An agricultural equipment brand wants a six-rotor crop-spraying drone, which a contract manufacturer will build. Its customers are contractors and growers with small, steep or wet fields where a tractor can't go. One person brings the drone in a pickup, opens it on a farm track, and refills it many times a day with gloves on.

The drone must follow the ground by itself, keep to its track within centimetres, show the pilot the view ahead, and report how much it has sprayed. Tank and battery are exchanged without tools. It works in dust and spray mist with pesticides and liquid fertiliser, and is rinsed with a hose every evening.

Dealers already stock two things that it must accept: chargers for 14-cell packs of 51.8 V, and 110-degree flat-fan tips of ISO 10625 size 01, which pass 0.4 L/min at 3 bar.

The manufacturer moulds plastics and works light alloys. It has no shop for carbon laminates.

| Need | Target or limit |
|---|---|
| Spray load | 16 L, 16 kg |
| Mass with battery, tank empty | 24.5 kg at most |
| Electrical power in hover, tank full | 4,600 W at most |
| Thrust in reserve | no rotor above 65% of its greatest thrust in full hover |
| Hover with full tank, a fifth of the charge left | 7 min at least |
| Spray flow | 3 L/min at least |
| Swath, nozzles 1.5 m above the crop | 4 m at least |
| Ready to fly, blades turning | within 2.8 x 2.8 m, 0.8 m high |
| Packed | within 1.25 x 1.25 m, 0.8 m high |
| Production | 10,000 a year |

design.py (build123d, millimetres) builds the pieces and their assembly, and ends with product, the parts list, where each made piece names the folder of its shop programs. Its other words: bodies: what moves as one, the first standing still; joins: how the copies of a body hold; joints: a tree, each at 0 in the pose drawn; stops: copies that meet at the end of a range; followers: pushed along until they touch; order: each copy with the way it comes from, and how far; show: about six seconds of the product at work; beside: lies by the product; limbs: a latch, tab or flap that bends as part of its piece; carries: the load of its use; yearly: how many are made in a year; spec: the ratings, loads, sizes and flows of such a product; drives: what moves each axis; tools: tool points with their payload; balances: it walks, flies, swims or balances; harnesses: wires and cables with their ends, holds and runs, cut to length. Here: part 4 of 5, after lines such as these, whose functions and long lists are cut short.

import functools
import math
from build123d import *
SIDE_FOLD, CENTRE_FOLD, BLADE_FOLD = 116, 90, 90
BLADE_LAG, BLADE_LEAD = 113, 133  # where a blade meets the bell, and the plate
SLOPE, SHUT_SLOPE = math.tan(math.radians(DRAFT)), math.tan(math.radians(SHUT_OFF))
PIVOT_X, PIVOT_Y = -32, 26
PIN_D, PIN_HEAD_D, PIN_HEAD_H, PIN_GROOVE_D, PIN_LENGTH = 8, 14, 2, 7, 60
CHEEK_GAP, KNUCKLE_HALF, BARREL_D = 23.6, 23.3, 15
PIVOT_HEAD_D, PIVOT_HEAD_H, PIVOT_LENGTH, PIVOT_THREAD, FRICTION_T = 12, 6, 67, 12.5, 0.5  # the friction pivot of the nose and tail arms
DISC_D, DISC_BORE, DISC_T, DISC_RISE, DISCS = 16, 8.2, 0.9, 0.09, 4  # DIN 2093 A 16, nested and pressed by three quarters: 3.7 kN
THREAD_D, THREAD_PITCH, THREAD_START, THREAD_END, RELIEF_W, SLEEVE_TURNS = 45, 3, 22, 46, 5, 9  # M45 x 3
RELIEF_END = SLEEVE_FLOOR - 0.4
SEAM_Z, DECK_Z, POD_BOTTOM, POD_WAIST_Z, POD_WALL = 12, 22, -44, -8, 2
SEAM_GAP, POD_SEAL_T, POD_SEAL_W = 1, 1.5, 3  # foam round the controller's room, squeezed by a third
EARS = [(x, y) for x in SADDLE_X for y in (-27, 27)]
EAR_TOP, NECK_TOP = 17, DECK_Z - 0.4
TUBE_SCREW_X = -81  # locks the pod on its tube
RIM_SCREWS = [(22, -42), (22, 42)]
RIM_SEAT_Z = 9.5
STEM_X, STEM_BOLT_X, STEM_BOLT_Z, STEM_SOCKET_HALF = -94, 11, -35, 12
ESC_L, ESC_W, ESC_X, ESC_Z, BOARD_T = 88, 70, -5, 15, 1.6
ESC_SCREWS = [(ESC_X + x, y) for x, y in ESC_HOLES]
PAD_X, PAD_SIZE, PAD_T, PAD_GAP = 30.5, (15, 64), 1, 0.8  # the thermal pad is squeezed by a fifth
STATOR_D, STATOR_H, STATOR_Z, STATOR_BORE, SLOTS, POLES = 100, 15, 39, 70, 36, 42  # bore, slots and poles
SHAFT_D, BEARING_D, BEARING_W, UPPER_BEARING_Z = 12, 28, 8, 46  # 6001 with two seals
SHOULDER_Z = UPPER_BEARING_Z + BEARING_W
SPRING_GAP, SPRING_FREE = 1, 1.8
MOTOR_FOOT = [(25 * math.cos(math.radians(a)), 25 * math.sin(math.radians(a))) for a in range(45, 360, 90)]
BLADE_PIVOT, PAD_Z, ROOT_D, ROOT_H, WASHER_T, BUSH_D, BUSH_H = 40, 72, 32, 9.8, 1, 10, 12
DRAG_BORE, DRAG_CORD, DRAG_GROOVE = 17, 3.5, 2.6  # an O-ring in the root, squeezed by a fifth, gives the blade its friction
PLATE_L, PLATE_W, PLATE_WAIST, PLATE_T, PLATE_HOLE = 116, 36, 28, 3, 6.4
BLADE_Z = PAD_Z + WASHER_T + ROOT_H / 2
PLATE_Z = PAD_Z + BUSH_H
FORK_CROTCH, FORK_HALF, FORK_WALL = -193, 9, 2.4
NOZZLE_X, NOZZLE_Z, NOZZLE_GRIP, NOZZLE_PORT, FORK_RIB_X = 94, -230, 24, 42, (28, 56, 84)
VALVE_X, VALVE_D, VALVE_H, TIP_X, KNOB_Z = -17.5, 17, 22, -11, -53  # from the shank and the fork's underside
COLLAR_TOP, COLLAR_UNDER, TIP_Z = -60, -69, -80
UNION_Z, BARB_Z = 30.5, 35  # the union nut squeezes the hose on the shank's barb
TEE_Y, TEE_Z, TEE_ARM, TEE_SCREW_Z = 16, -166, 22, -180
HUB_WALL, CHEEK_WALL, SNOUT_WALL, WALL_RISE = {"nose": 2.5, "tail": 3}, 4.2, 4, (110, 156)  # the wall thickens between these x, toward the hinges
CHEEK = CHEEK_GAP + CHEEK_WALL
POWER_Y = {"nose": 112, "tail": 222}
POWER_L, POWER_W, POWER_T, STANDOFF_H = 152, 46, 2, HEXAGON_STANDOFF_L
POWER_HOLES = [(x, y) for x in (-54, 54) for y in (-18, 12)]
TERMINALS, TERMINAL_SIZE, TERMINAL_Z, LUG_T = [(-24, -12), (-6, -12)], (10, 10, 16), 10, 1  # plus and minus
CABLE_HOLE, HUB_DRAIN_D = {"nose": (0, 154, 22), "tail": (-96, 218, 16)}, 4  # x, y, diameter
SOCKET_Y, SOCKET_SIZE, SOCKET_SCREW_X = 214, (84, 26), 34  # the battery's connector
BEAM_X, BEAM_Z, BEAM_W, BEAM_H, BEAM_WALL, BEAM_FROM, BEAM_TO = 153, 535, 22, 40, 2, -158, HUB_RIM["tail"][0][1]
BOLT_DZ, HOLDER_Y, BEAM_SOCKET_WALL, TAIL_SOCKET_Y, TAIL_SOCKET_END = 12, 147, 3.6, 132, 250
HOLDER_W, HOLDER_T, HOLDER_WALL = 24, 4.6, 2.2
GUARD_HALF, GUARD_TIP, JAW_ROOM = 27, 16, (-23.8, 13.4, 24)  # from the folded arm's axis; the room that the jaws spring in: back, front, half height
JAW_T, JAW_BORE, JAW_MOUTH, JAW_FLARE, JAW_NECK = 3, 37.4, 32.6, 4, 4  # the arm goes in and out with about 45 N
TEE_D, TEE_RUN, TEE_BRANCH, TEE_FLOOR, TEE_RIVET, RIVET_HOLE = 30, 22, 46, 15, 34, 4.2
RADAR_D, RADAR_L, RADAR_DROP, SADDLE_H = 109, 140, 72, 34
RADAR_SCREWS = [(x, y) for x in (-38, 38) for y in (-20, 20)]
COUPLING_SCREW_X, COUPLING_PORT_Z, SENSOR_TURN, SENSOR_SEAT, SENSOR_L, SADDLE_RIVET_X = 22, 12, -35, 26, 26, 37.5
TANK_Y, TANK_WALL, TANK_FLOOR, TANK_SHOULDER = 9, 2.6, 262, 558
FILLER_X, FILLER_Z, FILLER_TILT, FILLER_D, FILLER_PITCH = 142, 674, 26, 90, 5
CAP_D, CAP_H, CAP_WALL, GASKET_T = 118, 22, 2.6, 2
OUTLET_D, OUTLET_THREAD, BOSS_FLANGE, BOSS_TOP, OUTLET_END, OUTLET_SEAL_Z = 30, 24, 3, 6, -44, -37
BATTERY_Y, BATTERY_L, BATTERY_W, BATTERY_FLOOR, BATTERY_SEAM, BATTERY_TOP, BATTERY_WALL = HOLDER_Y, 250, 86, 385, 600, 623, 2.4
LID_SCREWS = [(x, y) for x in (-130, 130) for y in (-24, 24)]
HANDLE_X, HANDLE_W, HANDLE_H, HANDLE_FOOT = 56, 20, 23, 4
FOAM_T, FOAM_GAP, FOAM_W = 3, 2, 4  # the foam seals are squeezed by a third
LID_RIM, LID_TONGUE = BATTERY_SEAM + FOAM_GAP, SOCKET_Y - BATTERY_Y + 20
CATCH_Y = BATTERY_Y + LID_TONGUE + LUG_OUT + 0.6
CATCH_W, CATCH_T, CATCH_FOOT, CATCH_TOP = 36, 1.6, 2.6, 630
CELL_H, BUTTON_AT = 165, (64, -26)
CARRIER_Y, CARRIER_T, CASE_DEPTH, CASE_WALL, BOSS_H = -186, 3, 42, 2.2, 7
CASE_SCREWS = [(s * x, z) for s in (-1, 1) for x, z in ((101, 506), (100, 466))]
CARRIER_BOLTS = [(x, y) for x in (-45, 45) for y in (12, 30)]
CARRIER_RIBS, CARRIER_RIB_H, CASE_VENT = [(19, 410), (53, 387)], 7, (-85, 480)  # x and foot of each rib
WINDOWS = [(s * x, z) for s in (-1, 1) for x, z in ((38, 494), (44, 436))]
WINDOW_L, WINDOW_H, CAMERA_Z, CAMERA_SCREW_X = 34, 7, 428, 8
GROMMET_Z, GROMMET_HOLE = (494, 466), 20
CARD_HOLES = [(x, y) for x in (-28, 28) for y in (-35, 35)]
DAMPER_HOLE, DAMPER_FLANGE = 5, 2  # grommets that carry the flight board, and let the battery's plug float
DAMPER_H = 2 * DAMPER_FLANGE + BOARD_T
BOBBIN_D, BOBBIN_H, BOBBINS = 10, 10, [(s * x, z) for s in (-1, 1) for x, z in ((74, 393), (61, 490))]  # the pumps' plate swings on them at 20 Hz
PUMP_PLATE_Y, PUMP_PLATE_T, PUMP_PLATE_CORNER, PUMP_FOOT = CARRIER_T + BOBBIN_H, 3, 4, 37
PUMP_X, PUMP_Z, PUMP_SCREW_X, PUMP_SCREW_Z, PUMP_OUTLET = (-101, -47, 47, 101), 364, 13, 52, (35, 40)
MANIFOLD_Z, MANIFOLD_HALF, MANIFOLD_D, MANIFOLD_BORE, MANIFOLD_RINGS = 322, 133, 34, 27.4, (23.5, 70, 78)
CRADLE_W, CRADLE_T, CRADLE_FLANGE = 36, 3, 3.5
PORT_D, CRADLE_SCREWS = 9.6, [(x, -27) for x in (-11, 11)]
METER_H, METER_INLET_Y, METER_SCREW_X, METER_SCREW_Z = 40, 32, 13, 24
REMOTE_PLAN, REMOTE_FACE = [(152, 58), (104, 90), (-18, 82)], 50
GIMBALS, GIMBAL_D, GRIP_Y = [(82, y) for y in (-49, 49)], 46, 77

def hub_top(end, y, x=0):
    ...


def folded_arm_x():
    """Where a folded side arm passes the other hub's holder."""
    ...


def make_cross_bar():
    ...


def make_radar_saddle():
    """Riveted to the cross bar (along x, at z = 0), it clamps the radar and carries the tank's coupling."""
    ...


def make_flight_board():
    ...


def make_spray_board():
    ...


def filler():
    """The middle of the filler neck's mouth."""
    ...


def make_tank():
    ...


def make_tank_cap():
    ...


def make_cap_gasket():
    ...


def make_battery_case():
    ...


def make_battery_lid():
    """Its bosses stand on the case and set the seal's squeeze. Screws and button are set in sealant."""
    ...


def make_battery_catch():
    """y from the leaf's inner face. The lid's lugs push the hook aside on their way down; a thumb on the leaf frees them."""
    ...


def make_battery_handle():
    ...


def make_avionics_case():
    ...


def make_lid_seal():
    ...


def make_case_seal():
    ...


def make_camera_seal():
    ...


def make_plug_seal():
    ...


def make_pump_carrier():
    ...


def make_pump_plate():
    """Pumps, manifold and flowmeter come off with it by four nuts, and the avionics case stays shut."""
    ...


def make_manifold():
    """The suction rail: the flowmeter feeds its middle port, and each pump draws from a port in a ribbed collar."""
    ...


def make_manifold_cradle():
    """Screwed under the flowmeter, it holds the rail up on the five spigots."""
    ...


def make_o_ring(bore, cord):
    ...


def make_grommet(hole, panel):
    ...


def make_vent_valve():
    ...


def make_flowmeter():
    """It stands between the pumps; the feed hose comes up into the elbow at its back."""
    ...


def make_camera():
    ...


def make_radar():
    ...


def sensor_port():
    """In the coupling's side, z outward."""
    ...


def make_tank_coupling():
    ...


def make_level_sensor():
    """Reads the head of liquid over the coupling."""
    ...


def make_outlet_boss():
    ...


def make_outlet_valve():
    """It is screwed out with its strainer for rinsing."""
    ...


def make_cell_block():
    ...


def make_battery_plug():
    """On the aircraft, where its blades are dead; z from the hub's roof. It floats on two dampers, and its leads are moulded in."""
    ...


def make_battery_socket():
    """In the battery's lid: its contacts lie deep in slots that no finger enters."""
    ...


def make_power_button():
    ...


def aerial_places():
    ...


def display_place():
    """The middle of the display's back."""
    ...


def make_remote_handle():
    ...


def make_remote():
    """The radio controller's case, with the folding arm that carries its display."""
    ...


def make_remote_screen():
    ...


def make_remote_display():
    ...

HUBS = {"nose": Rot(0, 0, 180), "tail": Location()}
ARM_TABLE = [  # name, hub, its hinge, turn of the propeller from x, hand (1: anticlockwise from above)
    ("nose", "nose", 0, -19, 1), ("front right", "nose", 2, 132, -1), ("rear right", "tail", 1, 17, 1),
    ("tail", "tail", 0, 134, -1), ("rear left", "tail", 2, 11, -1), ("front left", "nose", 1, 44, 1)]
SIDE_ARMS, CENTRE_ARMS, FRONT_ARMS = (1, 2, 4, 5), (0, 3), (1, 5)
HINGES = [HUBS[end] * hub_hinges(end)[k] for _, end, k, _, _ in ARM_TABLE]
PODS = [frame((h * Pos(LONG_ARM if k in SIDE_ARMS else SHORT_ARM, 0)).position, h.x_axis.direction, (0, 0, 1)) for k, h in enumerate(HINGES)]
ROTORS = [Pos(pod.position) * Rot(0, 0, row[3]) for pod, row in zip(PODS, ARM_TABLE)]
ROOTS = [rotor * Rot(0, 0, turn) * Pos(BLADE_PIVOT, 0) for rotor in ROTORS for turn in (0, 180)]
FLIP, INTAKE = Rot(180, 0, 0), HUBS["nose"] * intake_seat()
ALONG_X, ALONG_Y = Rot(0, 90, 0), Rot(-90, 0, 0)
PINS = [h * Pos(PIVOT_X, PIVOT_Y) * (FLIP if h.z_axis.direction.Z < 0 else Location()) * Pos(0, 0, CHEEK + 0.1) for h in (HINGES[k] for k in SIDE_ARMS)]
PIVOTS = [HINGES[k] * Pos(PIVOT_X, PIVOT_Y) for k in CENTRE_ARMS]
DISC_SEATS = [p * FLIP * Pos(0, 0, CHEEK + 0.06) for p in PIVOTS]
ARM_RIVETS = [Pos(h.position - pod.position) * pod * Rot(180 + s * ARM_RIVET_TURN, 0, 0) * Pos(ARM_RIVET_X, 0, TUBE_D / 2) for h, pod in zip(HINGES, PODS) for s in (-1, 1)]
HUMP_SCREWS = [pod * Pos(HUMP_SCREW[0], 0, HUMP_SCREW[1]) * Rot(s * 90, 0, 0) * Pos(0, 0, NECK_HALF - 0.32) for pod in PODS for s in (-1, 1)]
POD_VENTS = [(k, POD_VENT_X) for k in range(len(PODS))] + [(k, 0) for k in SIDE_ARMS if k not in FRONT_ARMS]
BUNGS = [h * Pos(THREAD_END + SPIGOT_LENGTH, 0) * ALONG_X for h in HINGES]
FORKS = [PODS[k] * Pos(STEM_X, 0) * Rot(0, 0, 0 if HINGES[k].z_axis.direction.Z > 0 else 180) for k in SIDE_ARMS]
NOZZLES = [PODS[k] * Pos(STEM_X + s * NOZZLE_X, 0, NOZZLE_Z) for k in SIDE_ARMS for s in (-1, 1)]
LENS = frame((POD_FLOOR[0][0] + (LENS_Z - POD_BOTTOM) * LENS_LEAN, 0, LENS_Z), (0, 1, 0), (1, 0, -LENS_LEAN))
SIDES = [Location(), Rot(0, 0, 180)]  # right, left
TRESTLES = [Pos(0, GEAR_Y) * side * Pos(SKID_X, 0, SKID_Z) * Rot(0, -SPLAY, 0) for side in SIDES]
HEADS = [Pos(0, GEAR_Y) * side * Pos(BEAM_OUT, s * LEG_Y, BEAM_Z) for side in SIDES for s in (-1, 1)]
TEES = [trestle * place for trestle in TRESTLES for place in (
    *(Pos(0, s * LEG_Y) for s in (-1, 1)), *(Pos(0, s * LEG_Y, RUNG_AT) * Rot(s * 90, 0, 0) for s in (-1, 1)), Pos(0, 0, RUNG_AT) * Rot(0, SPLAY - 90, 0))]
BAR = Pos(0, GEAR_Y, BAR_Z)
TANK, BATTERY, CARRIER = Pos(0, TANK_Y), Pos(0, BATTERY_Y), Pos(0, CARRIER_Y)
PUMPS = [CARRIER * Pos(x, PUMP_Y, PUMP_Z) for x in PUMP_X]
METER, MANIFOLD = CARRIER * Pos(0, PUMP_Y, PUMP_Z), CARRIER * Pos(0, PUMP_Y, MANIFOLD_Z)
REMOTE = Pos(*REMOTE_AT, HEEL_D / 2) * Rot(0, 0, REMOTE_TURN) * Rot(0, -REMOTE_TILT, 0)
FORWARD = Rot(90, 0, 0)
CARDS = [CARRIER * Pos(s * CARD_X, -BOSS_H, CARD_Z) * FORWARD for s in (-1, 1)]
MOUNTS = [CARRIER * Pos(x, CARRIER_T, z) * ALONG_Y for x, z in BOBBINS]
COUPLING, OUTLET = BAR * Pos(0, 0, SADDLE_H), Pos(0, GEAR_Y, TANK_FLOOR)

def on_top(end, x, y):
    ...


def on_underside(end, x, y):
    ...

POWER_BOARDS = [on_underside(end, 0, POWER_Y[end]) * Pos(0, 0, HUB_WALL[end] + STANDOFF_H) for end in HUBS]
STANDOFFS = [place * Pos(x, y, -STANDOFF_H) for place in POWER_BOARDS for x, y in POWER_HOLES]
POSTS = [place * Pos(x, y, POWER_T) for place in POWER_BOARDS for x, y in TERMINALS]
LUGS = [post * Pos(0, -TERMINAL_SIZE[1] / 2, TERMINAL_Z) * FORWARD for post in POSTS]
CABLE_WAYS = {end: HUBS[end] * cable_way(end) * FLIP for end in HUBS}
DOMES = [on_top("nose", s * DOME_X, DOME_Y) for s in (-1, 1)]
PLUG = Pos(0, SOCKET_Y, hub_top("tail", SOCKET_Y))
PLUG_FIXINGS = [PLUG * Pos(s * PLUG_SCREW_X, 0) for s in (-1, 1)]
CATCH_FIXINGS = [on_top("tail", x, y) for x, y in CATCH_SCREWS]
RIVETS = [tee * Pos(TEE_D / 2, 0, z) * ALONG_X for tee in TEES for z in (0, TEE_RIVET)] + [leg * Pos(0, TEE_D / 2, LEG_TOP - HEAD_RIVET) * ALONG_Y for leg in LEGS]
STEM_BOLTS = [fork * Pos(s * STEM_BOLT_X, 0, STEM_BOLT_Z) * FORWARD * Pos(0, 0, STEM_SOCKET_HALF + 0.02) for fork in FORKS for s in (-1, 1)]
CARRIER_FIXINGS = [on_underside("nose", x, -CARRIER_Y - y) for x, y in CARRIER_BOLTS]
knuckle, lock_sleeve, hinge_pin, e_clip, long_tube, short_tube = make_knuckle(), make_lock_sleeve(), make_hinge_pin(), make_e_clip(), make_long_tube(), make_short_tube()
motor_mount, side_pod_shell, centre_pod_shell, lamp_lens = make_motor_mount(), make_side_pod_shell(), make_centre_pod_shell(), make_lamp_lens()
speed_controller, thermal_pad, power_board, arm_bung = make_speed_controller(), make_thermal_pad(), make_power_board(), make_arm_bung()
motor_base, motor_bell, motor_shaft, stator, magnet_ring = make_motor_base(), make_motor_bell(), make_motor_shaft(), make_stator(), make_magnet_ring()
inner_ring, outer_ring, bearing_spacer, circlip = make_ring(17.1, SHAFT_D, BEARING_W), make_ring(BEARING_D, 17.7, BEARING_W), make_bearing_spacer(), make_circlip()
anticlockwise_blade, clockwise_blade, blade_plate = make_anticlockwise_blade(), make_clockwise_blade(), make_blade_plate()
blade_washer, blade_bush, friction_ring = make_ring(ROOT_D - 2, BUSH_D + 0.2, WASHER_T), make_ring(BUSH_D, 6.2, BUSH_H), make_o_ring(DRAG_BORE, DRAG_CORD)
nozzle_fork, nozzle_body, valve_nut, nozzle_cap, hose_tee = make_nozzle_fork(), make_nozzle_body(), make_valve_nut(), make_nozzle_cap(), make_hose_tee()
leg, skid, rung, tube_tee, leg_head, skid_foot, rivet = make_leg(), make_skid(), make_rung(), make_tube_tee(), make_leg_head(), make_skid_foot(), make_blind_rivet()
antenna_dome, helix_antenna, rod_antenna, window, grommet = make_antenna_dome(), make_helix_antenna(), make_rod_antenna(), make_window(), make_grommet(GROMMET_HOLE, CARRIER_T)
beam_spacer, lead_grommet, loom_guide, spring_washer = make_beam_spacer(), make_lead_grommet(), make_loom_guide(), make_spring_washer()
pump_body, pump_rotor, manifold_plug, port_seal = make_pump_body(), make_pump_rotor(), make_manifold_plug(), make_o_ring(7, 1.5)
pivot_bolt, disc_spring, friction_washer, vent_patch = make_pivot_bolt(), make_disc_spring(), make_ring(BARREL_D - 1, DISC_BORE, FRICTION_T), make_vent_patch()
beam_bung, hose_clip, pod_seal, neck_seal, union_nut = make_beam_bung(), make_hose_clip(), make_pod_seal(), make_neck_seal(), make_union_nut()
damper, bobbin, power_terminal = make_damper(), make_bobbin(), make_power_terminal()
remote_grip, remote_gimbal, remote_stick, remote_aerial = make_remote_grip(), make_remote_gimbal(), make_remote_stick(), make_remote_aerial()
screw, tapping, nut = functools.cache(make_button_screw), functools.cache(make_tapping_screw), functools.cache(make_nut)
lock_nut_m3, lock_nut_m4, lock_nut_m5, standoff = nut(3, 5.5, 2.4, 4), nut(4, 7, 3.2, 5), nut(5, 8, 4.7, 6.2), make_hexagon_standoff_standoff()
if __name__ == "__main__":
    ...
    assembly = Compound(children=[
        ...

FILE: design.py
        BAR * ALONG_X * make_cross_bar(),  # Cross bar-1
        *[p * tube_tee for p in TEES],  # Tube tee
        *[p * leg_head for p in HEADS],  # Leg head
        *[p * rivet for p in RIVETS],  # Blind rivet
        BAR * make_radar(),  # Radar-1
        BAR * make_radar_saddle(),  # Radar saddle-1
        *[BAR * Pos(s * SADDLE_RIVET_X, 0, TEE_D / 2) * rivet for s in (-1, 1)],  # Saddle rivet
        *[BAR * Pos(x, y, 4.5) * screw(4, 16) for x, y in RADAR_SCREWS],  # Radar screw
        COUPLING * make_tank_coupling(),  # Tank coupling-1

        COUPLING * sensor_port() * make_level_sensor(),  # Level sensor-1
        *[BAR * Pos(s * COUPLING_SCREW_X, 0, SADDLE_H + 3) * tapping(3.5, 16) for s in (-1, 1)],  # Coupling screw
        *[p * power_board for p in POWER_BOARDS],  # Power board
        *[p * standoff for p in STANDOFFS],  # Standoff
        *[p * Pos(0, 0, STANDOFF_H + POWER_T) * screw(3, 6) for p in STANDOFFS],  # Power board screw
        *[on_underside(end, 0, POWER_Y[end]) * Pos(x, y) * FLIP * screw(3, 6) for end in HUBS for x, y in POWER_HOLES],  # Standoff screw
        *[p * power_terminal for p in POSTS],  # Power terminal
        *[p * Pos(0, 0, LUG_T) * screw(5, 10) for p in LUGS],  # Terminal screw
        CABLE_WAYS["nose"] * make_grommet(CABLE_HOLE["nose"][2], HUB_WALL["nose"]),  # Nose grommet-1
        CABLE_WAYS["tail"] * make_grommet(CABLE_HOLE["tail"][2], HUB_WALL["tail"]),  # Tail grommet-1
        on_top("tail", 0, SOCKET_Y) * make_plug_seal(),  # Plug seal-1
        PLUG * make_battery_plug(),  # Battery plug-1
        *[p * damper for p in PLUG_FIXINGS],  # Plug damper
        *[p * Pos(0, 0, DAMPER_H) * screw(3, 14) for p in PLUG_FIXINGS],  # Plug screw
        *[p * Pos(0, 0, -HUB_WALL["tail"]) * FLIP * lock_nut_m3 for p in PLUG_FIXINGS],  # Socket nut
        Pos(0, CATCH_Y) * make_battery_catch(),  # Battery catch-1
        *[p * Pos(0, 0, CATCH_FOOT - 0.08) * screw(3, 12) for p in CATCH_FIXINGS],  # Catch screw
        *[p * Pos(0, 0, -HUB_WALL["tail"]) * FLIP * lock_nut_m3 for p in CATCH_FIXINGS],  # Catch nut
        *[p * helix_antenna for p in DOMES],  # Positioning antenna
        *[p * Pos(0, 0, -CHEEK_WALL) * FLIP * nut(10, 16, 5) for p in DOMES],  # Antenna nut
        *[p * antenna_dome for p in DOMES],  # Antenna dome
        *[p * knuckle for p in HINGES],  # Knuckle
        *[p * loom_guide for p in HINGES],  # Loom guide
        *[p * arm_bung for p in BUNGS],  # Arm bung
        *[p * ALONG_X * lock_sleeve for p in HINGES],  # Lock sleeve
        *[p * hinge_pin for p in PINS],  # Hinge pin
        *[p * Pos(0, 0, -2 * CHEEK - 1.17) * Rot(0, 0, 180) * e_clip for p in PINS],  # Hinge clip
        *[p * Pos(0, 0, KNUCKLE_HALF + FRICTION_T) * pivot_bolt for p in PIVOTS],  # Pivot bolt
        *[p * Pos(0, 0, z) * friction_washer for p in PIVOTS for z in (-KNUCKLE_HALF - FRICTION_T, KNUCKLE_HALF)],  # Friction washer
        *[p * Pos(0, 0, j * DISC_T) * disc_spring for p in DISC_SEATS for j in range(DISCS)],  # Disc spring
        *[p * Pos(0, 0, DISCS * DISC_T + DISC_RISE) * nut(8, 13, 6.8, 9.2) for p in DISC_SEATS],  # Pivot nut
        *[PODS[k] * ALONG_X * long_tube for k in SIDE_ARMS],  # Long tube
        *[PODS[k] * ALONG_X * short_tube for k in CENTRE_ARMS],  # Short tube
        *[p * rivet for p in ARM_RIVETS],  # Arm rivet
        *[p * motor_mount for p in PODS],  # Motor mount
        *[PODS[k] * side_pod_shell for k in SIDE_ARMS],  # Side pod shell
        *[PODS[k] * centre_pod_shell for k in CENTRE_ARMS],  # Centre pod shell
        *[p * Pos(0, 0, SEAM_Z - POD_SEAL_T) * pod_seal for p in PODS],  # Pod seal
        *[p * neck_seal for p in PODS],  # Neck seal
        *[PODS[k] * Pos(x, 0, POD_BOTTOM + POD_WALL) * vent_patch for k, x in POD_VENTS],  # Pod vent
        *[p * tapping(2.9, 6.5) for p in HUMP_SCREWS],  # Hump screw
        *[p * Pos(x, y, EAR_TOP) * tapping(3.5, 16) for p in PODS for x, y in EARS],  # Neck screw
        *[p * Pos(TUBE_SCREW_X, 0, NECK_TOP) * tapping(3.5, 9.5) for p in PODS],  # Tube screw
        *[p * Pos(x, y, RIM_SEAT_Z) * FLIP * screw(3, 10) for p in PODS for x, y in RIM_SCREWS],  # Rim screw
        *[PODS[k] * LENS * lamp_lens for k in (0, 1, 5)],  # Front lamp lens
        *[PODS[k] * LENS * lamp_lens for k in (2, 3, 4)],  # Rear lamp lens
        *[p * Pos(ESC_X, 0, ESC_Z) * FLIP * speed_controller for p in PODS],  # Speed controller
        *[p * Pos(PAD_X, 0, ESC_Z) * thermal_pad for p in PODS],  # Thermal pad
        *[p * Pos(x, y, ESC_Z - BOARD_T) * FLIP * screw(3, 6) for p in PODS for x, y in ESC_SCREWS],  # Controller screw
        *[p * motor_base for p in PODS],  # Motor base
        *[p * Pos(x, y, DECK_Z - POD_WALL) * FLIP * screw(4, 10) for p in PODS for x, y in MOTOR_FOOT],  # Motor screw
        *[p * lead_grommet for p in PODS],  # Lead grommet
        *[p * stator for p in PODS],  # Stator
        *[p * Pos(0, 0, z) * outer_ring for p in PODS for z in (UPPER_BEARING_Z, DECK_Z)],  # Bearing outer ring
        *[p * Pos(0, 0, z) * inner_ring for p in ROTORS for z in (UPPER_BEARING_Z, DECK_Z)],  # Bearing inner ring
        *[p * bearing_spacer for p in PODS],  # Bearing spacer
        *[p * Pos(0, 0, SHOULDER_Z - (SPRING_FREE - SPRING_GAP) / 2) * spring_washer for p in ROTORS],  # Spring washer
        *[p * motor_bell for p in ROTORS],  # Motor bell
        *[p * magnet_ring for p in ROTORS],  # Magnet ring
        *[p * motor_shaft for p in ROTORS],  # Motor shaft
        *[p * Pos(0, 0, DECK_Z - 1.05) * circlip for p in ROTORS],  # Shaft circlip
        *[p * Pos(0, 0, BLADE_Z) * anticlockwise_blade for k, p in enumerate(ROOTS) if ARM_TABLE[k // 2][4] > 0],  # Anticlockwise blade
        *[p * Pos(0, 0, BLADE_Z) * clockwise_blade for k, p in enumerate(ROOTS) if ARM_TABLE[k // 2][4] < 0],  # Clockwise blade
        *[p * Pos(0, 0, z) * blade_washer for p in ROOTS for z in (PAD_Z, PLATE_Z - WASHER_T)],  # Blade washer
        *[p * Pos(0, 0, (BLADE_Z + ROOT_H / 2 - DRAG_GROOVE + PLATE_Z - WASHER_T) / 2) * friction_ring for p in ROOTS],  # Friction ring
        *[p * Pos(0, 0, PAD_Z) * blade_bush for p in ROOTS],  # Blade bush
        *[p * Pos(0, 0, PLATE_Z) * blade_plate for p in ROTORS],  # Blade plate
        *[p * Pos(0, 0, PLATE_Z + PLATE_T) * screw(6, 25) for p in ROOTS],  # Blade bolt
        *[PODS[k] * Pos(0, 0, POD_BOTTOM) * rod_antenna for k in FRONT_ARMS],  # Rod antenna
        *[PODS[k] * Pos(0, 0, POD_BOTTOM + POD_WALL) * nut(6, 10, 3.2) for k in FRONT_ARMS],  # Rod antenna nut
        *[p * nozzle_fork for p in FORKS],  # Nozzle fork
        *[p * screw(4, 30) for p in STEM_BOLTS],  # Stem bolt
        *[p * Pos(0, 0, -2 * STEM_SOCKET_HALF - 0.04) * FLIP * lock_nut_m4 for p in STEM_BOLTS],  # Stem nut
        *[p * Pos(0, -TEE_Y, TEE_Z) * hose_tee for p in FORKS],  # Hose tee
        *[p * Pos(0, -FORK_HALF - 3, TEE_SCREW_Z) * FORWARD * tapping(2.9, 13) for p in FORKS],  # Tee screw
        *[p * nozzle_body for p in NOZZLES],  # Nozzle body
        *[p * Pos(VALVE_X, 0, COLLAR_TOP) * valve_nut for p in NOZZLES],  # Nozzle valve cap
        *[p * Pos(TIP_X, 0, TIP_Z) * nozzle_cap for p in NOZZLES],  # Nozzle tip cap
        *[p * Pos(0, 0, NOZZLE_GRIP) * nut(10, 14, 6) for p in NOZZLES],  # Nozzle nut
        *[p * union_nut for p in NOZZLES],  # Union nut
        TANK * make_tank(),  # Tank-1
        OUTLET * make_outlet_boss(),  # Outlet boss-1
        OUTLET * make_outlet_valve(),  # Outlet valve-1
        OUTLET * Pos(0, 0, -BOSS_FLANGE - 0.75) * make_o_ring(26, 2),  # Boss seal-1
        OUTLET * Pos(0, 0, OUTLET_SEAL_Z) * make_o_ring(15, 2),  # Outlet seal-1
        TANK * filler() * make_tank_cap(),  # Tank cap-1
        TANK * filler() * Pos(0, 0, -0.5) * make_cap_gasket(),  # Cap gasket-1
        TANK * filler() * Pos(0, 0, GASKET_T) * make_vent_valve(),  # Vent valve-1
        BATTERY * make_battery_case(),  # Battery case-1
        BATTERY * Pos(0, 0, BATTERY_FLOOR + BATTERY_WALL) * make_cell_block(),  # Cell block-1
        BATTERY * Pos(0, 0, BATTERY_SEAM) * make_lid_seal(),  # Lid seal-1
        BATTERY * make_battery_lid(),  # Battery lid-1
        *[BATTERY * Pos(x, y, BATTERY_SEAM + 3) * tapping(3.5, 16) for x, y in LID_SCREWS],  # Lid screw
        BATTERY * Pos(0, 0, BATTERY_TOP) * make_battery_handle(),  # Battery handle-1
        *[BATTERY * Pos(s * HANDLE_X, 0, BATTERY_TOP - BATTERY_WALL) * FLIP * screw(4, 14) for s in (-1, 1)],  # Handle screw
        *[BATTERY * Pos(s * HANDLE_X, 0, BATTERY_TOP + HANDLE_FOOT) * Rot(0, 0, 30) * lock_nut_m4 for s in (-1, 1)],  # Handle nut
        Pos(0, SOCKET_Y, LID_RIM) * make_battery_socket(),  # Battery socket-1
        *[Pos(s * SOCKET_SCREW_X, SOCKET_Y, BATTERY_TOP) * screw(3, 8) for s in (-1, 1)],  # Socket screw
        BATTERY * Pos(*BUTTON_AT, BATTERY_TOP) * make_power_button(),  # Power button-1
        BATTERY * Pos(*BUTTON_AT, BATTERY_TOP - BATTERY_WALL) * FLIP * nut(12, 18, 6),  # Button nut-1
        CARRIER * make_pump_carrier(),  # Pump carrier-1
        *[p * Pos(0, 0, 2 * y * SLOPE - 4.06) * FLIP * screw(4, 16) for p, (_, y) in zip(CARRIER_FIXINGS, CARRIER_BOLTS)],  # Carrier bolt
        *[p * Pos(0, 0, HUB_WALL["nose"]) * lock_nut_m4 for p in CARRIER_FIXINGS],  # Carrier nut
        *[CARRIER * Pos(0, 0, z) * FORWARD * grommet for z in GROMMET_Z],  # Grommet
        CARRIER * Pos(CASE_VENT[0], 0, CASE_VENT[1]) * FORWARD * vent_patch,  # Case vent-1
        *[p * bobbin for p in MOUNTS],  # Pump mount
        *[p * Pos(0, 0, -CARRIER_T) * FLIP * screw(4, 6) for p in MOUNTS],  # Mount screw
        CARRIER * Pos(0, PUMP_PLATE_Y + PUMP_PLATE_T) * FORWARD * make_pump_plate(),  # Pump plate-1
        *[p * Pos(0, 0, BOBBIN_H + PUMP_PLATE_T) * lock_nut_m4 for p in MOUNTS],  # Mount nut
        *[p * pump_body for p in PUMPS],  # Pump body
        *[p * pump_rotor for p in PUMPS],  # Pump rotor
        *[p * Pos(s * PUMP_SCREW_X, -PUMP_FOOT - PUMP_PLATE_T, PUMP_SCREW_Z) * FORWARD * screw(4, 10) for p in PUMPS for s in (-1, 1)],  # Pump screw
        *[p * Pos(0, 0, -6.1) * port_seal for p in (*PUMPS, METER)],  # Port seal
        MANIFOLD * make_manifold(),  # Manifold-1
        *[MANIFOLD * Pos(s * MANIFOLD_HALF, 0) * Rot(0, s * 90, 0) * manifold_plug for s in (-1, 1)],  # Manifold plug
        MANIFOLD * make_manifold_cradle(),  # Manifold cradle-1
        *[METER * Pos(x, y, 0.08 - CRADLE_FLANGE) * FLIP * screw(4, 10) for x, y in CRADLE_SCREWS],  # Cradle screw
        METER * make_flowmeter(),  # Flowmeter-1
        *[METER * Pos(s * METER_SCREW_X, -PUMP_FOOT - PUMP_PLATE_T, METER_SCREW_Z) * FORWARD * screw(4, 10) for s in (-1, 1)],  # Meter screw
        CARRIER * Pos(0, 0, CAMERA_Z) * make_camera(),  # Camera-1
        *[CARRIER * Pos(s * CAMERA_SCREW_X, CARRIER_T, CAMERA_Z) * ALONG_Y * screw(3, 8) for s in (-1, 1)],  # Camera screw
        CARDS[0] * Pos(0, 0, DAMPER_FLANGE) * make_flight_board(),  # Flight board-1
        *[CARDS[0] * Pos(x, y) * damper for x, y in CARD_HOLES],  # Board damper
        *[CARDS[0] * Pos(x, y, DAMPER_H) * tapping(2.9, 13) for x, y in CARD_HOLES],  # Damper screw
        CARDS[1] * make_spray_board(),  # Spray board-1
        *[CARDS[1] * Pos(x, y, BOARD_T) * tapping(2.9, 9.5) for x, y in CARD_HOLES],  # Card screw
        CARRIER * FORWARD * make_case_seal(),  # Case seal-1
        CARRIER * Pos(0, CASE_WALL + FOAM_GAP - CASE_DEPTH, CAMERA_Z) * FORWARD * make_camera_seal(),  # Camera seal-1
        CARRIER * make_avionics_case(),  # Avionics case-1
        *[CARRIER * Pos(x, CASE_WALL - CASE_DEPTH, z) * FORWARD * window for x, z in WINDOWS],  # Lamp window
        *[CARRIER * Pos(x, -BOSS_H - CASE_WALL, z) * FORWARD * tapping(2.9, 9.5) for x, z in CASE_SCREWS],  # Case screw
        REMOTE * make_remote(),  # Remote controller-1
        *[REMOTE * Pos(0, s * GRIP_Y) * remote_grip for s in (-1, 1)],  # Remote grip
        *[REMOTE * Pos(x, y, REMOTE_FACE) * remote_gimbal for x, y in GIMBALS],  # Remote gimbal
        *[REMOTE * Pos(x, y, REMOTE_FACE) * remote_stick for x, y in GIMBALS],  # Remote stick
        *[REMOTE * p * remote_aerial for p in aerial_places()],  # Remote aerial
        REMOTE * make_remote_handle(),  # Remote handle-1
        REMOTE * display_place() * make_remote_display(),  # Remote display-1
        REMOTE * display_place() * make_remote_screen(),  # Remote screen-1
    ])


# ---- The product
def at(place, x=0, y=0, z=0):
    return [round(v, 3) for v in (place * Pos(x, y, z)).position]


def way(place, x=0, y=0, z=0):
    return [round(v, 6) for v in ((place * Pos(x, y, z)).position - place.position).normalized()]


def some(name, k, each=1):
    """The copies of a piece that belong to unit k, where each unit has so many."""
    return [f"{name}-{k * each + j + 1}" for j in range(each)]


def one(name, k):
    return f"{name}-{k + 1}"


def every(name, count):
    return some(name, 0, count)


def tube_of(k):
    return one("Long tube", SIDE_ARMS.index(k)) if k in SIDE_ARMS else one("Short tube", CENTRE_ARMS.index(k))


def shell_of(k):
    return one("Side pod shell", SIDE_ARMS.index(k)) if k in SIDE_ARMS else one("Centre pod shell", CENTRE_ARMS.index(k))


def lens_of(k):
    return one("Rear lamp lens", k - 2) if k in (2, 3, 4) else one("Front lamp lens", (0, 1, 5).index(k))


def vents_of(k):
    return [one("Pod vent", j) for j, (arm, _) in enumerate(POD_VENTS) if arm == k]


def hub_of(k):
    return f"{ARM_TABLE[k][1].capitalize()} hub-1"


def blades_of(k):
    hand = ARM_TABLE[k][4]
    return some("Anticlockwise blade" if hand > 0 else "Clockwise blade", sum(row[4] == hand for row in ARM_TABLE[:k]), 2)


def holder_of(k):
    return one("Upper arm holder" if k in FRONT_ARMS else "Lower arm holder", k > 3)


def made(folder, material, finish, **more):
    return {"folder": folder, "material": material, "finish": finish, **more}


def unit(name, material, finish, grams, threads=(), **more):
    return {"bought": name, "material": material, "finish": finish, "grams": grams, **({"threads": list(threads)} if threads else {}), **more}


def thread(male, d, pitch, start, end):
    return {"male": male, "d": d, "pitch": pitch, "from": list(start), "to": list(end)}


NYLON, CASTING, ALLOY = "PA6-GF30", "aluminium A380", "aluminium 6061-T6"
BLACK, COATED, ORANGE, BLADE_GREY = "#23262c plastic", "#202329 paint", "#e8480f plastic", "#3a4250 plastic"
MOTOR = "frameless outrunner motor 100 x 15, 75 KV, 51.8 V, 2400 W, 3.2 N m, 5.6 N m peak"
CONNECTOR = "10 power blades, 4 signal pins and 2 guide pins, 60 V, 200 A, 300 A for 60 s"
PUMP = "diaphragm pump with brushless motor and driver, 51.8 V 25 W, 1.5 L/min, 4 bar, IP67"
NOZZLE = "spray nozzle with diaphragm check valve, bleed knob and flat fan tip 110-01, barb for 8 x 5 hose"
RADIO = "radio remote controller with display and its own cells"
PIECES = {
    "Nose hub": made("nose_hub", CASTING, COATED), "Tail hub": made("tail_hub", CASTING, COATED),
    "Nose cover": made("nose_cover", NYLON, BLACK), "Tail cover": made("tail_cover", NYLON, BLACK), "Intake mesh": made("intake_mesh", "aluminium 5052-H32", "#3c4048 paint"),
    "Side beam": made("side_beam", ALLOY, COATED), "Tank guide": made("tank_guide", NYLON, BLACK), "Battery guide": made("battery_guide", NYLON, BLACK),
    "Beam spacer": made("beam_spacer", ALLOY, "aluminium"), "Lead grommet": made("lead_grommet", "rubber EPDM", "black rubber"),
    "Beam bung": made("beam_bung", "rubber EPDM", "black rubber"), "Hose clip": made("hose_clip", "acetal (POM)", BLACK),
    "Upper arm holder": made("upper_holder", NYLON, BLACK), "Lower arm holder": made("lower_holder", NYLON, BLACK),
    "Skid": made("skid", ALLOY, COATED), "Leg": made("leg", ALLOY, COATED), "Rung": made("rung", ALLOY, COATED), "Cross bar": made("cross_bar", ALLOY, COATED),
    "Skid foot": made("skid_foot", "rubber EPDM", "black rubber"), "Tube tee": made("tube_tee", NYLON, BLACK), "Leg head": made("leg_head", CASTING, COATED),
    "Radar saddle": made("radar_saddle", NYLON, BLACK), "Antenna dome": made("antenna_dome", "ASA", BLACK),
    "Knuckle": made("knuckle", CASTING, COATED, threads=[thread(True, THREAD_D, THREAD_PITCH, (THREAD_END - 1, 0, 0), (THREAD_START, 0, 0))]),
    "Lock sleeve": made("lock_sleeve", NYLON, BLACK, threads=[thread(False, THREAD_D, THREAD_PITCH, (0, 0, THREAD_START), (0, 0, RELIEF_END - RELIEF_W))]),
    "Hinge pin": made("hinge_pin", "stainless steel 304", "blackened steel"), "Arm bung": made("arm_bung", "rubber EPDM", "black rubber"),
    "Pivot bolt": made("pivot_bolt", "stainless steel 304", "blackened steel", threads=[thread(True, PIN_D, 1.25, (0, 0, -PIVOT_LENGTH), (0, 0, PIVOT_THREAD - PIVOT_LENGTH))]),
    "Loom guide": made("loom_guide", "rubber EPDM", "black rubber"), "Neck seal": made("neck_seal", "rubber EPDM", "black rubber"),
    "Long tube": made("long_tube", ALLOY, COATED), "Short tube": made("short_tube", ALLOY, COATED),
    "Motor mount": made("motor_mount", CASTING, COATED), "Side pod shell": made("side_pod_shell", NYLON, BLACK), "Centre pod shell": made("centre_pod_shell", NYLON, BLACK),
    "Front lamp lens": made("lamp_lens", "PC", "#ff2a14 plastic"), "Rear lamp lens": made("lamp_lens", "PC", "#59615c plastic"),
    "Motor base": made("motor_base", CASTING, COATED), "Motor bell": made("motor_bell", CASTING, "#2f3540 paint"),
    "Motor shaft": made("motor_shaft", "stainless steel 420", "stainless steel"), "Bearing spacer": made("bearing_spacer", ALLOY, "aluminium"),
    "Anticlockwise blade": made("anticlockwise_blade", NYLON, BLADE_GREY), "Clockwise blade": made("clockwise_blade", NYLON, BLADE_GREY),
    "Blade plate": made("blade_plate", ALLOY, "#3c4048 paint"), "Nozzle fork": made("nozzle_fork", NYLON, BLACK),
    "Tank": made("tank", "HDPE", "#f1eddc plastic"),
    "Tank cap": made("tank_cap", "PP", "#5a5652 plastic"),
    "Cap gasket": made("cap_gasket", "rubber FKM", "black rubber"), "Battery catch": made("battery_catch", "acetal (POM)", BLACK),
    "Lid seal": made("lid_seal", "foam", "black rubber"), "Case seal": made("case_seal", "foam", "black rubber"), "Camera seal": made("camera_seal", "foam", "black rubber"),
    "Pod seal": made("pod_seal", "foam", "black rubber"), "Plug seal": made("plug_seal", "foam", "black rubber"), "Pump plate": made("pump_plate", "aluminium 5052-H32", COATED),
    "Battery case": made("battery_case", "PC-ABS V0", BLACK), "Battery lid": made("battery_lid", "PC-ABS V0", "#333a48 plastic"), "Battery handle": made("battery_handle", NYLON, BLACK),
    "Pump carrier": made("pump_carrier", NYLON, BLACK), "Avionics case": made("avionics_case", "ASA", ORANGE), "Lamp window": made("window", "PC", "#2a1512 plastic"),
    "Manifold": made("manifold", "PP", "#e4d9a8 plastic"), "Manifold plug": made("manifold_plug", "PP", "#e4d9a8 plastic"), "Manifold cradle": made("manifold_cradle", NYLON, BLACK),
    "Speed controller": made("speed_controller", "FR4", "green"), "Power board": made("power_board", "FR4", "green"),
    "Flight board": made("flight_board", "FR4", "green"), "Spray board": made("spray_board", "FR4", "green"),
    "Stator": unit(MOTOR, "electrical steel and copper", "copper", 255), "Magnet ring": unit(MOTOR, "steel and NdFeB", COATED, 120),
    "Bearing outer ring": {"bought": "BEARING 6001"}, "Bearing inner ring": {"bought": "BEARING 6001"},
    "Shaft circlip": unit("shaft circlip DIN 471 12 x 1, groove 11.5 x 1.1", "spring steel", "blackened spring steel", 0.5, flexible=True),
    "Hinge clip": {"bought": "DIN6799 7"}, "Friction ring": {"bought": "ORING 17x3.5", "material": "rubber FKM"},
    "Spring washer": unit("wave spring washer 12.3 x 17 x 0.25, 3 waves, 1.8 high", "spring steel", "blackened spring steel", 0.22, flexible=True),
    "Vent valve": unit("umbrella valve 14 mm, for a 3 mm hole", "rubber FKM", "black rubber", 0.3),
    "Disc spring": unit("disc spring DIN 2093 A 16, 16 x 8.2 x 0.9, stainless", "stainless spring steel 301", "stainless steel", 1.05),
    "Friction washer": unit("friction washer 8.2 x 14 x 0.5, phosphor bronze", "phosphor bronze", "bronze", 0.45),
    **{name: unit("self-adhesive vent membrane on a polyester backing, 12 mm, IP67", "polyester", "white plastic", 0.05) for name in ("Pod vent", "Case vent")},
    **{name: unit("silicone damping grommet for M3, 5 mm hole, 1.6 mm panel", "silicone", "black rubber", 0.15) for name in ("Board damper", "Plug damper")},
    "Pump mount": unit("rubber anti-vibration bobbin 10 x 10, M4 male and female", "rubber", "black rubber", 3,
                       [thread(False, 4, 0.7, (0, 0, 0), (0, 0, 4)), thread(True, 4, 0.7, (0, 0, BOBBIN_H + 10), (0, 0, BOBBIN_H))]),
    "Power terminal": unit("right-angle PCB power terminal M5, tinned brass, 180 A", "brass", "tin", 12, [thread(False, 5, 0.8, *((0, s * TERMINAL_SIZE[1] / 2, TERMINAL_Z) for s in (-1, 1)))]),
    "Blade washer": unit("PTFE washer 10.2 x 30 x 1", "PTFE", BLACK, 1.4), "Blade bush": unit("spacer sleeve 6.2 x 10 x 12, stainless", "stainless steel", "stainless steel", 4.6),
    "Thermal pad": unit("self-adhesive thermal gap pad 15 x 64 x 1, 3 W/mK", "acrylic rubber", "grey rubber", 2),
    **{f"{name} rivet": unit("blind rivet 4 x 8, dome, aluminium, grip 3 to 5", "aluminium AlMg3.5", COATED, 0.7, set=True) for name in ("Blind", "Clip", "Saddle", "Arm")},
    "Standoff": unit("hexagon standoff M3 x 10, female-female, 5.5 across flats, brass", "brass", "brass", 1.76, [thread(False, 3, 0.5, (0, 0, z), (0, 0, STANDOFF_H / 2)) for z in (0, STANDOFF_H)]),
    "Grommet": unit("rubber grommet for a 20 mm hole, 20 x 15, 3 mm panel", "rubber", "black rubber", 2.17, flexible=True),
    "Nose grommet": unit("rubber grommet for a 22 mm hole, 22 x 17, 2.5 mm panel", "rubber", "black rubber", 2.2, flexible=True),
    "Tail grommet": unit("rubber grommet for a 16 mm hole, 16 x 11, 3 mm panel", "rubber", "black rubber", 1.6, flexible=True),
    **{name: {"bought": f"ORING {size}", "material": "rubber FKM"} for name, size in (("Port seal", "7x1.5"), ("Outlet seal", "15x2"), ("Boss seal", "26x2"))},
    "Radar": unit("24 GHz scanning radar, CAN, 20 to 60 V 12 W, IP67", "plastic", BLACK, 620, [thread(False, 4, 0.7, (x, y, 0), (x, y, -14)) for x, y in RADAR_SCREWS]),
    "Camera": unit("forward camera module, 720p H.264 over USB 2.0, 5 V 1 W, IP67", "plastic", "black plastic", 35, [thread(False, 3, 0.5, (s * CAMERA_SCREW_X, 0, 0), (s * CAMERA_SCREW_X, -7, 0)) for s in (-1, 1)]),
    "Positioning antenna": unit("active GNSS helix antenna with compass, 3.3 V 0.1 W, M10 stud, U.FL and JST SH sockets", "plastic", "copper", 25, [thread(True, 10, 1, (0, 0, -12), (0, 0, 0))]),
    "Rod antenna": unit("2.4 GHz rod antenna with M6 stud and U.FL socket", "plastic", "black plastic", 14, [thread(True, 6, 0.75, (0, 0, 8), (0, 0, 0))]),
    "Pump body": unit(PUMP, "PP and FKM", "black plastic", 190, [thread(False, 4, 0.7, (s * PUMP_SCREW_X, -PUMP_FOOT, PUMP_SCREW_Z), (s * PUMP_SCREW_X, 9 - PUMP_FOOT, PUMP_SCREW_Z)) for s in (-1, 1)]),
    "Pump rotor": unit(PUMP, "steel", COATED, 60),
    "Flowmeter": unit("electromagnetic flowmeter 0.45 to 5 L/min, 12 V 1 W", "PP", "black plastic", 85,
                      [thread(False, 4, 0.7, (s * METER_SCREW_X, -PUMP_FOOT, METER_SCREW_Z), (s * METER_SCREW_X, 9 - PUMP_FOOT, METER_SCREW_Z)) for s in (-1, 1)]
                      + [thread(False, 4, 0.7, (x, y, 0), (x, y, 10)) for x, y in CRADLE_SCREWS]),
    "Tank coupling": unit("dry-break coupling socket 18 mm with elbow for 12 mm hose and M10 x 1 gauge port", "PP", "black plastic", 35,
                          [thread(False, 10, 1, at(sensor_port()), at(sensor_port(), z=-9))]),
    "Level sensor": unit("hydrostatic level sensor 0 to 10 kPa, M10 x 1, 12 V 0.1 W, M8 socket, IP67", "stainless steel", "blackened steel", 22, [thread(True, 10, 1, (0, 0, -8), (0, 0, 0))]),
    "Outlet boss": unit("spin-weld tank boss M24 x 1.5", "HDPE", "black plastic", 4, [thread(False, OUTLET_THREAD, 1.5, (0, 0, -BOSS_FLANGE), (0, 0, BOSS_TOP))]),
    "Outlet valve": unit("screw-in tank outlet valve 18 mm, M24 x 1.5, with strainer", "PP", "black plastic", 18, [thread(True, OUTLET_THREAD, 1.5, (0, 0, BOSS_TOP), (0, 0, -BOSS_FLANGE))]),
    "Nozzle body": unit(NOZZLE, "acetal", "black plastic", 22, [thread(True, 10, 1, (0, 0, BARB_Z), (0, 0, NOZZLE_GRIP - 4))]),
    "Nozzle valve cap": unit(NOZZLE, "acetal", "#f0562a plastic", 7), "Nozzle tip cap": unit(NOZZLE, "acetal", "#ee6418 plastic", 7),
    "Nozzle nut": unit("nylon panel nut M10 x 1", "PA6", "black plastic", 0.7, [thread(False, 10, 1, (0, 0, 0), (0, 0, 6))]),
    "Union nut": unit("union nut M10 x 1 for 8 mm hose", "acetal", "black plastic", 1, [thread(False, 10, 1, (0, 0, UNION_Z), (0, 0, BARB_Z + 2))]),
    "Hose tee": unit("push-in tee for 8 mm hose, with lug", "acetal", "black plastic", 10),
    "Cell block": unit("lithium polymer cell block 14S, 51.8 V 17.5 Ah 15 C, with protection board (CAN, presence input), slow 250 A fuse and thermistor", "lithium polymer", "aluminium", 5300),
    "Battery plug": unit(f"floating battery plug with moulded-in leads, presence pin looped to signal GND, {CONNECTOR}", "PBT", "black plastic", 55),
    "Battery socket": unit(f"finger-safe battery socket for {CONNECTOR}", "PBT", "black plastic", 70,
                           [thread(False, 3, 0.5, (s * SOCKET_SCREW_X, 0, z), (s * SOCKET_SCREW_X, 0, z - 8)) for s in (-1, 1) for z in [BATTERY_TOP - BATTERY_WALL - LID_RIM]]),
    "Power button": unit("sealed push button 12 mm, 24 V 0.1 A", "stainless steel", "stainless steel", 8, [thread(True, 12, 1, (0, 0, -14), (0, 0, 0))]),
    "Remote controller": unit(RADIO, "plastic", "white plastic", 716), "Remote grip": unit(RADIO, "plastic", "#8d949c plastic", 20), "Remote gimbal": unit(RADIO, "plastic", "black plastic", 25),
    "Remote stick": unit(RADIO, "aluminium", "aluminium", 3), "Remote aerial": unit(RADIO, "plastic", "white plastic", 12), "Remote handle": unit(RADIO, "stainless steel", "stainless steel", 28),
    "Remote display": unit(RADIO, "plastic", "white plastic", 206), "Remote screen": unit(RADIO, "plastic", "#26242a plastic", 30),

    # Machine screws that have no lock nut come with a thread-locking patch.
    **{name: {"bought": size, "finish": "stainless steel"} for size, names in {
        "ISO7380 M3x6": ["Controller screw", "Power board screw", "Standoff screw"], "ISO7380 M3x8": ["Camera screw", "Socket screw"], "ISO7380 M3x10": ["Rim screw"],
        "ISO7380 M3x12": ["Catch screw"], "ISO7380 M3x14": ["Plug screw"], "ISO7380 M4x6": ["Mount screw"], "ISO7380 M4x14": ["Handle screw"],
        "ISO7380 M4x10": ["Motor screw", "Pump screw", "Meter screw", "Cradle screw"], "ISO7380 M4x16": ["Radar screw", "Carrier bolt"], "ISO7380 M4x30": ["Stem bolt"], "ISO7380 M5x10": ["Terminal screw"],
        "ISO7380 M5x35": ["Guide bolt", "End bolt"], "ISO7380 M5x40": ["Nose bolt", "Tail bolt", "Leg bolt"], "ISO7380 M5x45": ["Holder bolt"], "ISO7380 M6x25": ["Blade bolt"],
        "ISO10511 M3": ["Socket nut", "Catch nut"], "ISO10511 M4": ["Stem nut", "Carrier nut", "Handle nut", "Mount nut"], "ISO7040 M5": ["Frame nut", "Guide nut"], "ISO7040 M8": ["Pivot nut"],
        "ISO4035 M6x0.75": ["Rod antenna nut"], "ISO4035 M10x1": ["Antenna nut"], "ISO4035 M12x1": ["Button nut"],
        "TAPPING 2.2x9.5": ["Cover screw"], "TAPPING 2.9x6.5": ["Hump screw"], "TAPPING 2.9x9.5": ["Card screw", "Case screw"], "TAPPING 2.9x13": ["Tee screw", "Damper screw"],
        "TAPPING 3.5x9.5": ["Tube screw"], "TAPPING 3.5x16": ["Neck screw", "Coupling screw", "Lid screw"]}.items() for name in names}}

BODIES, JOINS, JOINTS, STOPS, DRIVES, LIMBS, FOLLOWERS = {"frame": ["Nose hub-1"]}, [], [], [], [], [], []
UNLOCKED, CATCH_OPEN, JAW_OPEN = 360 * SLEEVE_TURNS, 7, 4.4


def rotor_turn(k, heading):
    """The least turn that lays rotor k's clamp along a heading."""
    return (heading - ARM_TABLE[k][3] + 90) % 180 - 90


def stowed(k):
    """The sleeve, rotor and blades as they stand before arm k is folded."""
    name, arm = ARM_TABLE[k][0], HINGES[k].x_axis.direction
    if k in CENTRE_ARMS:
        return {f"{name} sleeve": UNLOCKED, f"{name} rotor": rotor_turn(k, 0)}
    trail = round(math.degrees(math.atan2(arm.Y, arm.X)) - 130 * HINGES[k].z_axis.direction.Z)
    turn = rotor_turn(k, trail + 90)
    first = BLADE_FOLD if (trail - ARM_TABLE[k][3] - turn) % 360 == 90 else -BLADE_FOLD
    return {f"{name} sleeve": UNLOCKED, f"{name} rotor": turn, f"{name} blade 1": first, f"{name} blade 2": -first}


def before_folding(k):
    """The rear arms fold first, and the front arms over them."""
    if k in CENTRE_ARMS:
        return stowed(k)
    other = {1: 2, 2: 1, 4: 5, 5: 4}[k]
    if k in FRONT_ARMS:
        return {**stowed(other), f"{ARM_TABLE[other][0]} fold": SIDE_FOLD, "tail rotor": rotor_turn(3, 90), **stowed(k)}
    return stowed(k)


for k, (name, _, _, _, hand) in enumerate(ARM_TABLE):
    hinge, fold = HINGES[k], SIDE_FOLD if k in SIDE_ARMS else CENTRE_FOLD
    arm = [tube_of(k), shell_of(k), lens_of(k), *(one(n, k) for n in ("Knuckle", "Loom guide", "Arm bung", "Motor mount", "Tube screw", "Speed controller", "Thermal pad", "Lead grommet", "Motor base", "Stator", "Bearing spacer")),
           one("Pod seal", k), one("Neck seal", k), *vents_of(k), *(c for n in ("Arm rivet", "Hump screw", "Rim screw", "Bearing outer ring") for c in some(n, k, 2)),
           *(c for n in ("Neck screw", "Controller screw", "Motor screw") for c in some(n, k, 4))]
    if k in CENTRE_ARMS:
        arm += some("Friction washer", CENTRE_ARMS.index(k), 2)
    if k in SIDE_ARMS:
        j = SIDE_ARMS.index(k)
        arm += [one(n, j) for n in ("Nozzle fork", "Hose tee", "Tee screw")]
        arm += [c for n in ("Stem bolt", "Stem nut", "Nozzle body", "Nozzle valve cap", "Nozzle tip cap", "Nozzle nut", "Union nut") for c in some(n, j, 2)]
    if k in FRONT_ARMS:
        arm += [one(n, FRONT_ARMS.index(k)) for n in ("Rod antenna", "Rod antenna nut")]
    BODIES[f"{name} arm"], BODIES[f"{name} sleeve"] = arm, [one("Lock sleeve", k)]
    BODIES[f"{name} rotor"] = [*(one(n, k) for n in ("Motor bell", "Magnet ring", "Motor shaft", "Spring washer", "Shaft circlip", "Blade plate")),
                               *some("Bearing inner ring", k, 2), *some("Blade bush", k, 2), *some("Blade bolt", k, 2), *some("Blade washer", k, 4)]
    JOINTS += [
        {"name": f"{name} fold", "type": "hinge", "on": "frame", "moves": f"{name} arm", "at": at(hinge, PIVOT_X, PIVOT_Y), "axis": way(hinge, z=1), "range": [0, fold],
         "after": before_folding(k),  # spread, each is locked by its sleeve; folded, a side arm lies in its holder, and a centre arm stays where it is put
         "holds_by": [one("Lock sleeve", k) if k in SIDE_ARMS else one("Friction washer", 2 * CENTRE_ARMS.index(k)), hub_of(k)]},
        {"name": f"{name} sleeve", "type": "screw", "on": f"{name} arm", "moves": f"{name} sleeve", "at": at(hinge, THREAD_END), "axis": way(hinge, x=1), "pitch": THREAD_PITCH,
         "range": [0, UNLOCKED], "comes_out": True},
        {"name": f"{name} rotor", "type": "hinge", "on": f"{name} arm", "moves": f"{name} rotor", "at": at(PODS[k], z=STATOR_Z), "axis": [0, 0, 1]}]
    for j, blade in enumerate(blades_of(k)):
        BODIES[f"{name} blade {j + 1}"] = [blade, one("Friction ring", 2 * k + j)]
        JOINTS.append({"name": f"{name} blade {j + 1}", "type": "hinge", "on": f"{name} rotor", "moves": f"{name} blade {j + 1}", "at": at(ROOTS[2 * k + j], z=BLADE_Z), "axis": [0, 0, 1],
                       "range": sorted([-hand * BLADE_LAG, hand * BLADE_LEAD]), "holds_by": [one("Friction ring", 2 * k + j), one("Blade washer", 4 * k + 2 * j + 1)]})
    STOPS += [{"joint": f"{name} fold", "at": 0, "between": [one("Knuckle", k), hub_of(k)]},
              {"joint": f"{name} fold", "at": fold, "between": [tube_of(k), holder_of(k)] if k in SIDE_ARMS else [one("Knuckle", k), hub_of(k)]}]
    DRIVES.append({"joint": f"{name} rotor", "by": [one("Stator", k), one("Magnet ring", k)], "rated": 3.2, "peak": 5.6, "speed": 3400 * 6, "brake": False})
    JOINS += [[one("Knuckle", k), tube_of(k), "glue"], [one("Arm bung", k), one("Knuckle", k), "press"], [one("Loom guide", k), one("Knuckle", k), "glue"], [lens_of(k), shell_of(k), "glue"],
              *([one(n, k), one("Motor mount", k), "glue"] for n in ("Thermal pad", "Lead grommet", "Pod seal")), [one("Stator", k), one("Motor base", k), "glue"],
              [one("Magnet ring", k), one("Motor bell", k), "glue"], [one("Motor shaft", k), one("Motor bell", k), "press"],
              *([ring, one("Motor base", k), "press"] for ring in some("Bearing outer ring", k, 2)), *([c, shell_of(k), "glue"] for c in (one("Neck seal", k), *vents_of(k)))]

for k in SIDE_ARMS:
    x, z = folded_arm_x(), HINGES[k].position.Z
    place = Pos(0, HOLDER_Y if k in FRONT_ARMS else -HOLDER_Y) * SIDES[k > 3]
    for s, jaw in ((1, "upper"), (-1, "lower")):  # a jaw bends along its whole arc, not at its root alone
        name, (low, high) = f"{ARM_TABLE[k][0]} {jaw} jaw", sorted((z + 5 * s, z + (JAW_ROOM[2] - 2) * s))
        LIMBS.append({"name": name, "of": holder_of(k), "box": [[x + JAW_ROOM[0] + 2, -HOLDER_W, low], [x + JAW_ROOM[1] - 0.5, HOLDER_W, high]],
                      "at": at(place, x - (JAW_BORE + JAW_T) / 2, 0, z + 5 * s), "axis": way(place, y=-s), "range": [0, JAW_OPEN]})
        FOLLOWERS.append({"joint": name, "between": [holder_of(k), tube_of(k)], "toward": -1})

for k, place in enumerate(PUMPS):
    BODIES[f"pump {k + 1}"] = [one("Pump rotor", k)]
    JOINTS.append({"name": f"pump {k + 1}", "type": "hinge", "on": "frame", "moves": f"pump {k + 1}", "at": at(place, z=74), "axis": [0, 0, 1]})
    DRIVES.append({"joint": f"pump {k + 1}", "by": [one("Pump body", k), one("Pump rotor", k)], "rated": 0.05, "peak": 0.12, "speed": 4000 * 6, "brake": False})

BODIES["tank"], BODIES["cap"] = ["Tank-1", "Outlet boss-1", "Outlet valve-1", "Boss seal-1", "Outlet seal-1"], ["Tank cap-1", "Cap gasket-1", "Vent valve-1"]
BODIES["battery"] = ["Battery case-1", "Cell block-1", "Battery lid-1", "Battery handle-1", "Battery socket-1", "Power button-1", "Button nut-1", "Lid seal-1",
                     *every("Lid screw", 4), *every("Handle screw", 2), *every("Handle nut", 2), *every("Socket screw", 2)]
JOINTS += [
    {"name": "tank lift", "type": "slide", "on": "frame", "moves": "tank", "at": [0, TANK_Y, BEAM_Z], "axis": [0, 0, 1], "range": [0, 420], "comes_out": True},
    {"name": "cap", "type": "screw", "on": "tank", "moves": "cap", "at": at(TANK * filler()), "axis": way(filler(), z=1), "pitch": FILLER_PITCH, "range": [0, 1080], "comes_out": True},
    {"name": "battery lift", "type": "slide", "on": "frame", "moves": "battery", "at": [0, BATTERY_Y, BEAM_Z], "axis": [0, 0, 1], "range": [0, 240], "comes_out": True,
     "after": {"battery catch": CATCH_OPEN}, "holds_by": "hand"}]  # lifted by its handle, it drops back; seated, the catch holds it
CATCH_ROOT = round(hub_top("tail", CATCH_Y) + CATCH_FOOT + 0.5, 1)
LIMBS.append({"name": "battery catch", "of": "Battery catch-1", "box": [[-CATCH_W, -3, CATCH_ROOT], [CATCH_W, 3, CATCH_TOP + 1]],
              "at": [0, CATCH_Y + CATCH_T / 2, CATCH_ROOT], "axis": [-1, 0, 0], "range": [0, CATCH_OPEN]})
STOPS += [{"joint": "tank lift", "at": 0, "between": ["Tank-1", "Tank guide-1"]}, {"joint": "battery lift", "at": 0, "between": ["Battery case-1", "Battery guide-1"]}]


def tee_tubes(k):
    """The tube that runs through tee k, and the one that ends in it."""
    side, j = divmod(k, 5)
    legs, rung = some("Leg", side, 2), one("Rung", side)
    return [(one("Skid", side), legs[0]), (one("Skid", side), legs[1]), (legs[0], rung), (legs[1], rung), (rung, "Cross bar-1")][j]


JOINS += [[one("Tube tee", k), length, "glue"] for k in range(len(TEES)) for length in tee_tubes(k)]
JOINS += [[one("Leg head", k), one("Leg", k), "glue"] for k in range(4)] + [[one("Skid foot", k), one("Skid", k // 2), "glue"] for k in range(4)]
JOINS += [[c, "Nose hub-1", "glue"] for c in (*every("Antenna dome", 2), "Intake mesh-1")] + [[c, "Avionics case-1", "glue"] for c in every("Lamp window", 4)]
JOINS += [[c, "Manifold-1", "weld"] for c in every("Manifold plug", 2)] + [["Outlet boss-1", "Tank-1", "weld"]]  # spin welded
JOINS += [["Lid seal-1", "Battery case-1", "glue"], ["Case seal-1", "Pump carrier-1", "glue"], ["Camera seal-1", "Camera-1", "glue"]]  # self-adhesive, like the thermal pads
JOINS += [["Plug seal-1", "Tail hub-1", "glue"], ["Case vent-1", "Pump carrier-1", "glue"]]
JOINS += [["Radar saddle-1", "Cross bar-1", "clamp"], ["Cell block-1", "Battery case-1", "glue"]]
JOINS += [[beam, hub, "glue"] for beam in every("Side beam", 2) for hub in ("Nose hub-1", "Tail hub-1")]
JOINS += [[one("Beam bung", k), one("Side beam", k // 2), "press"] for k in range(4)] + [[one("Power terminal", k), one("Power board", k // 2), "solder"] for k in range(4)]

UP, DOWN, FORE, AFT = [0, 0, 1], [0, 0, -1], [0, -1, 0], [0, 1, 0]


def put(copies, source=None, travel=40):
    step = {"put": [copies] if isinstance(copies, str) else list(copies)}
    return {**step, "from": source, "travel": travel} if source else step


def driven(name, places, first=0, travel=25):
    """Fasteners that come in along their own axes; those that point the same way share a step."""
    steps = {}
    for k, place in enumerate(places, first):
        steps.setdefault(tuple(way(place, z=1)), []).append(one(name, k))
    return [put(copies, list(source), travel) for source, copies in steps.items()]


def group(name, steps, source=None, travel=40):
    return [{"group": name, "steps": steps}, put("@" + name, source, travel)]


def trestle_steps(side):
    place, tees = TRESTLES[side], some("Tube tee", side, 5)
    rise, ends = way(place, z=1), [way(place, y=s) for s in (-1, 1)]
    rung = [put(one("Rung", side)), put(tees[4], ends[0], 110), *(put(tees[2 + j], ends[j]) for j in (0, 1))]
    return [put(one("Skid", side)), *(put(tees[j], ends[j], 250) for j in (0, 1)), *(put(one("Skid foot", 2 * side + j), ends[j], 60) for j in (0, 1)),
            put(some("Leg", side, 2), rise), *group(f"rung {side + 1}", rung, rise, 380), put(some("Leg head", side, 2), rise, 50)]


def drive_steps(k):
    outer, inner = some("Bearing outer ring", k, 2), some("Bearing inner ring", k, 2)
    bell = [put(one("Motor bell", k)), put(one("Magnet ring", k), DOWN), put(one("Motor shaft", k), UP, 60)]
    return [put(one("Motor base", k)), put([outer[0], inner[0]], DOWN), put(one("Bearing spacer", k), DOWN), put([outer[1], inner[1]], DOWN), put(one("Stator", k), UP),
            put(one("Spring washer", k), UP), *group(f"bell {k + 1}", bell, UP, 50), put(one("Shaft circlip", k), DOWN, 10), put(one("Motor mount", k), DOWN), put(some("Motor screw", k, 4), DOWN),
            put([one(n, k) for n in ("Lead grommet", "Thermal pad", "Pod seal")], DOWN)]
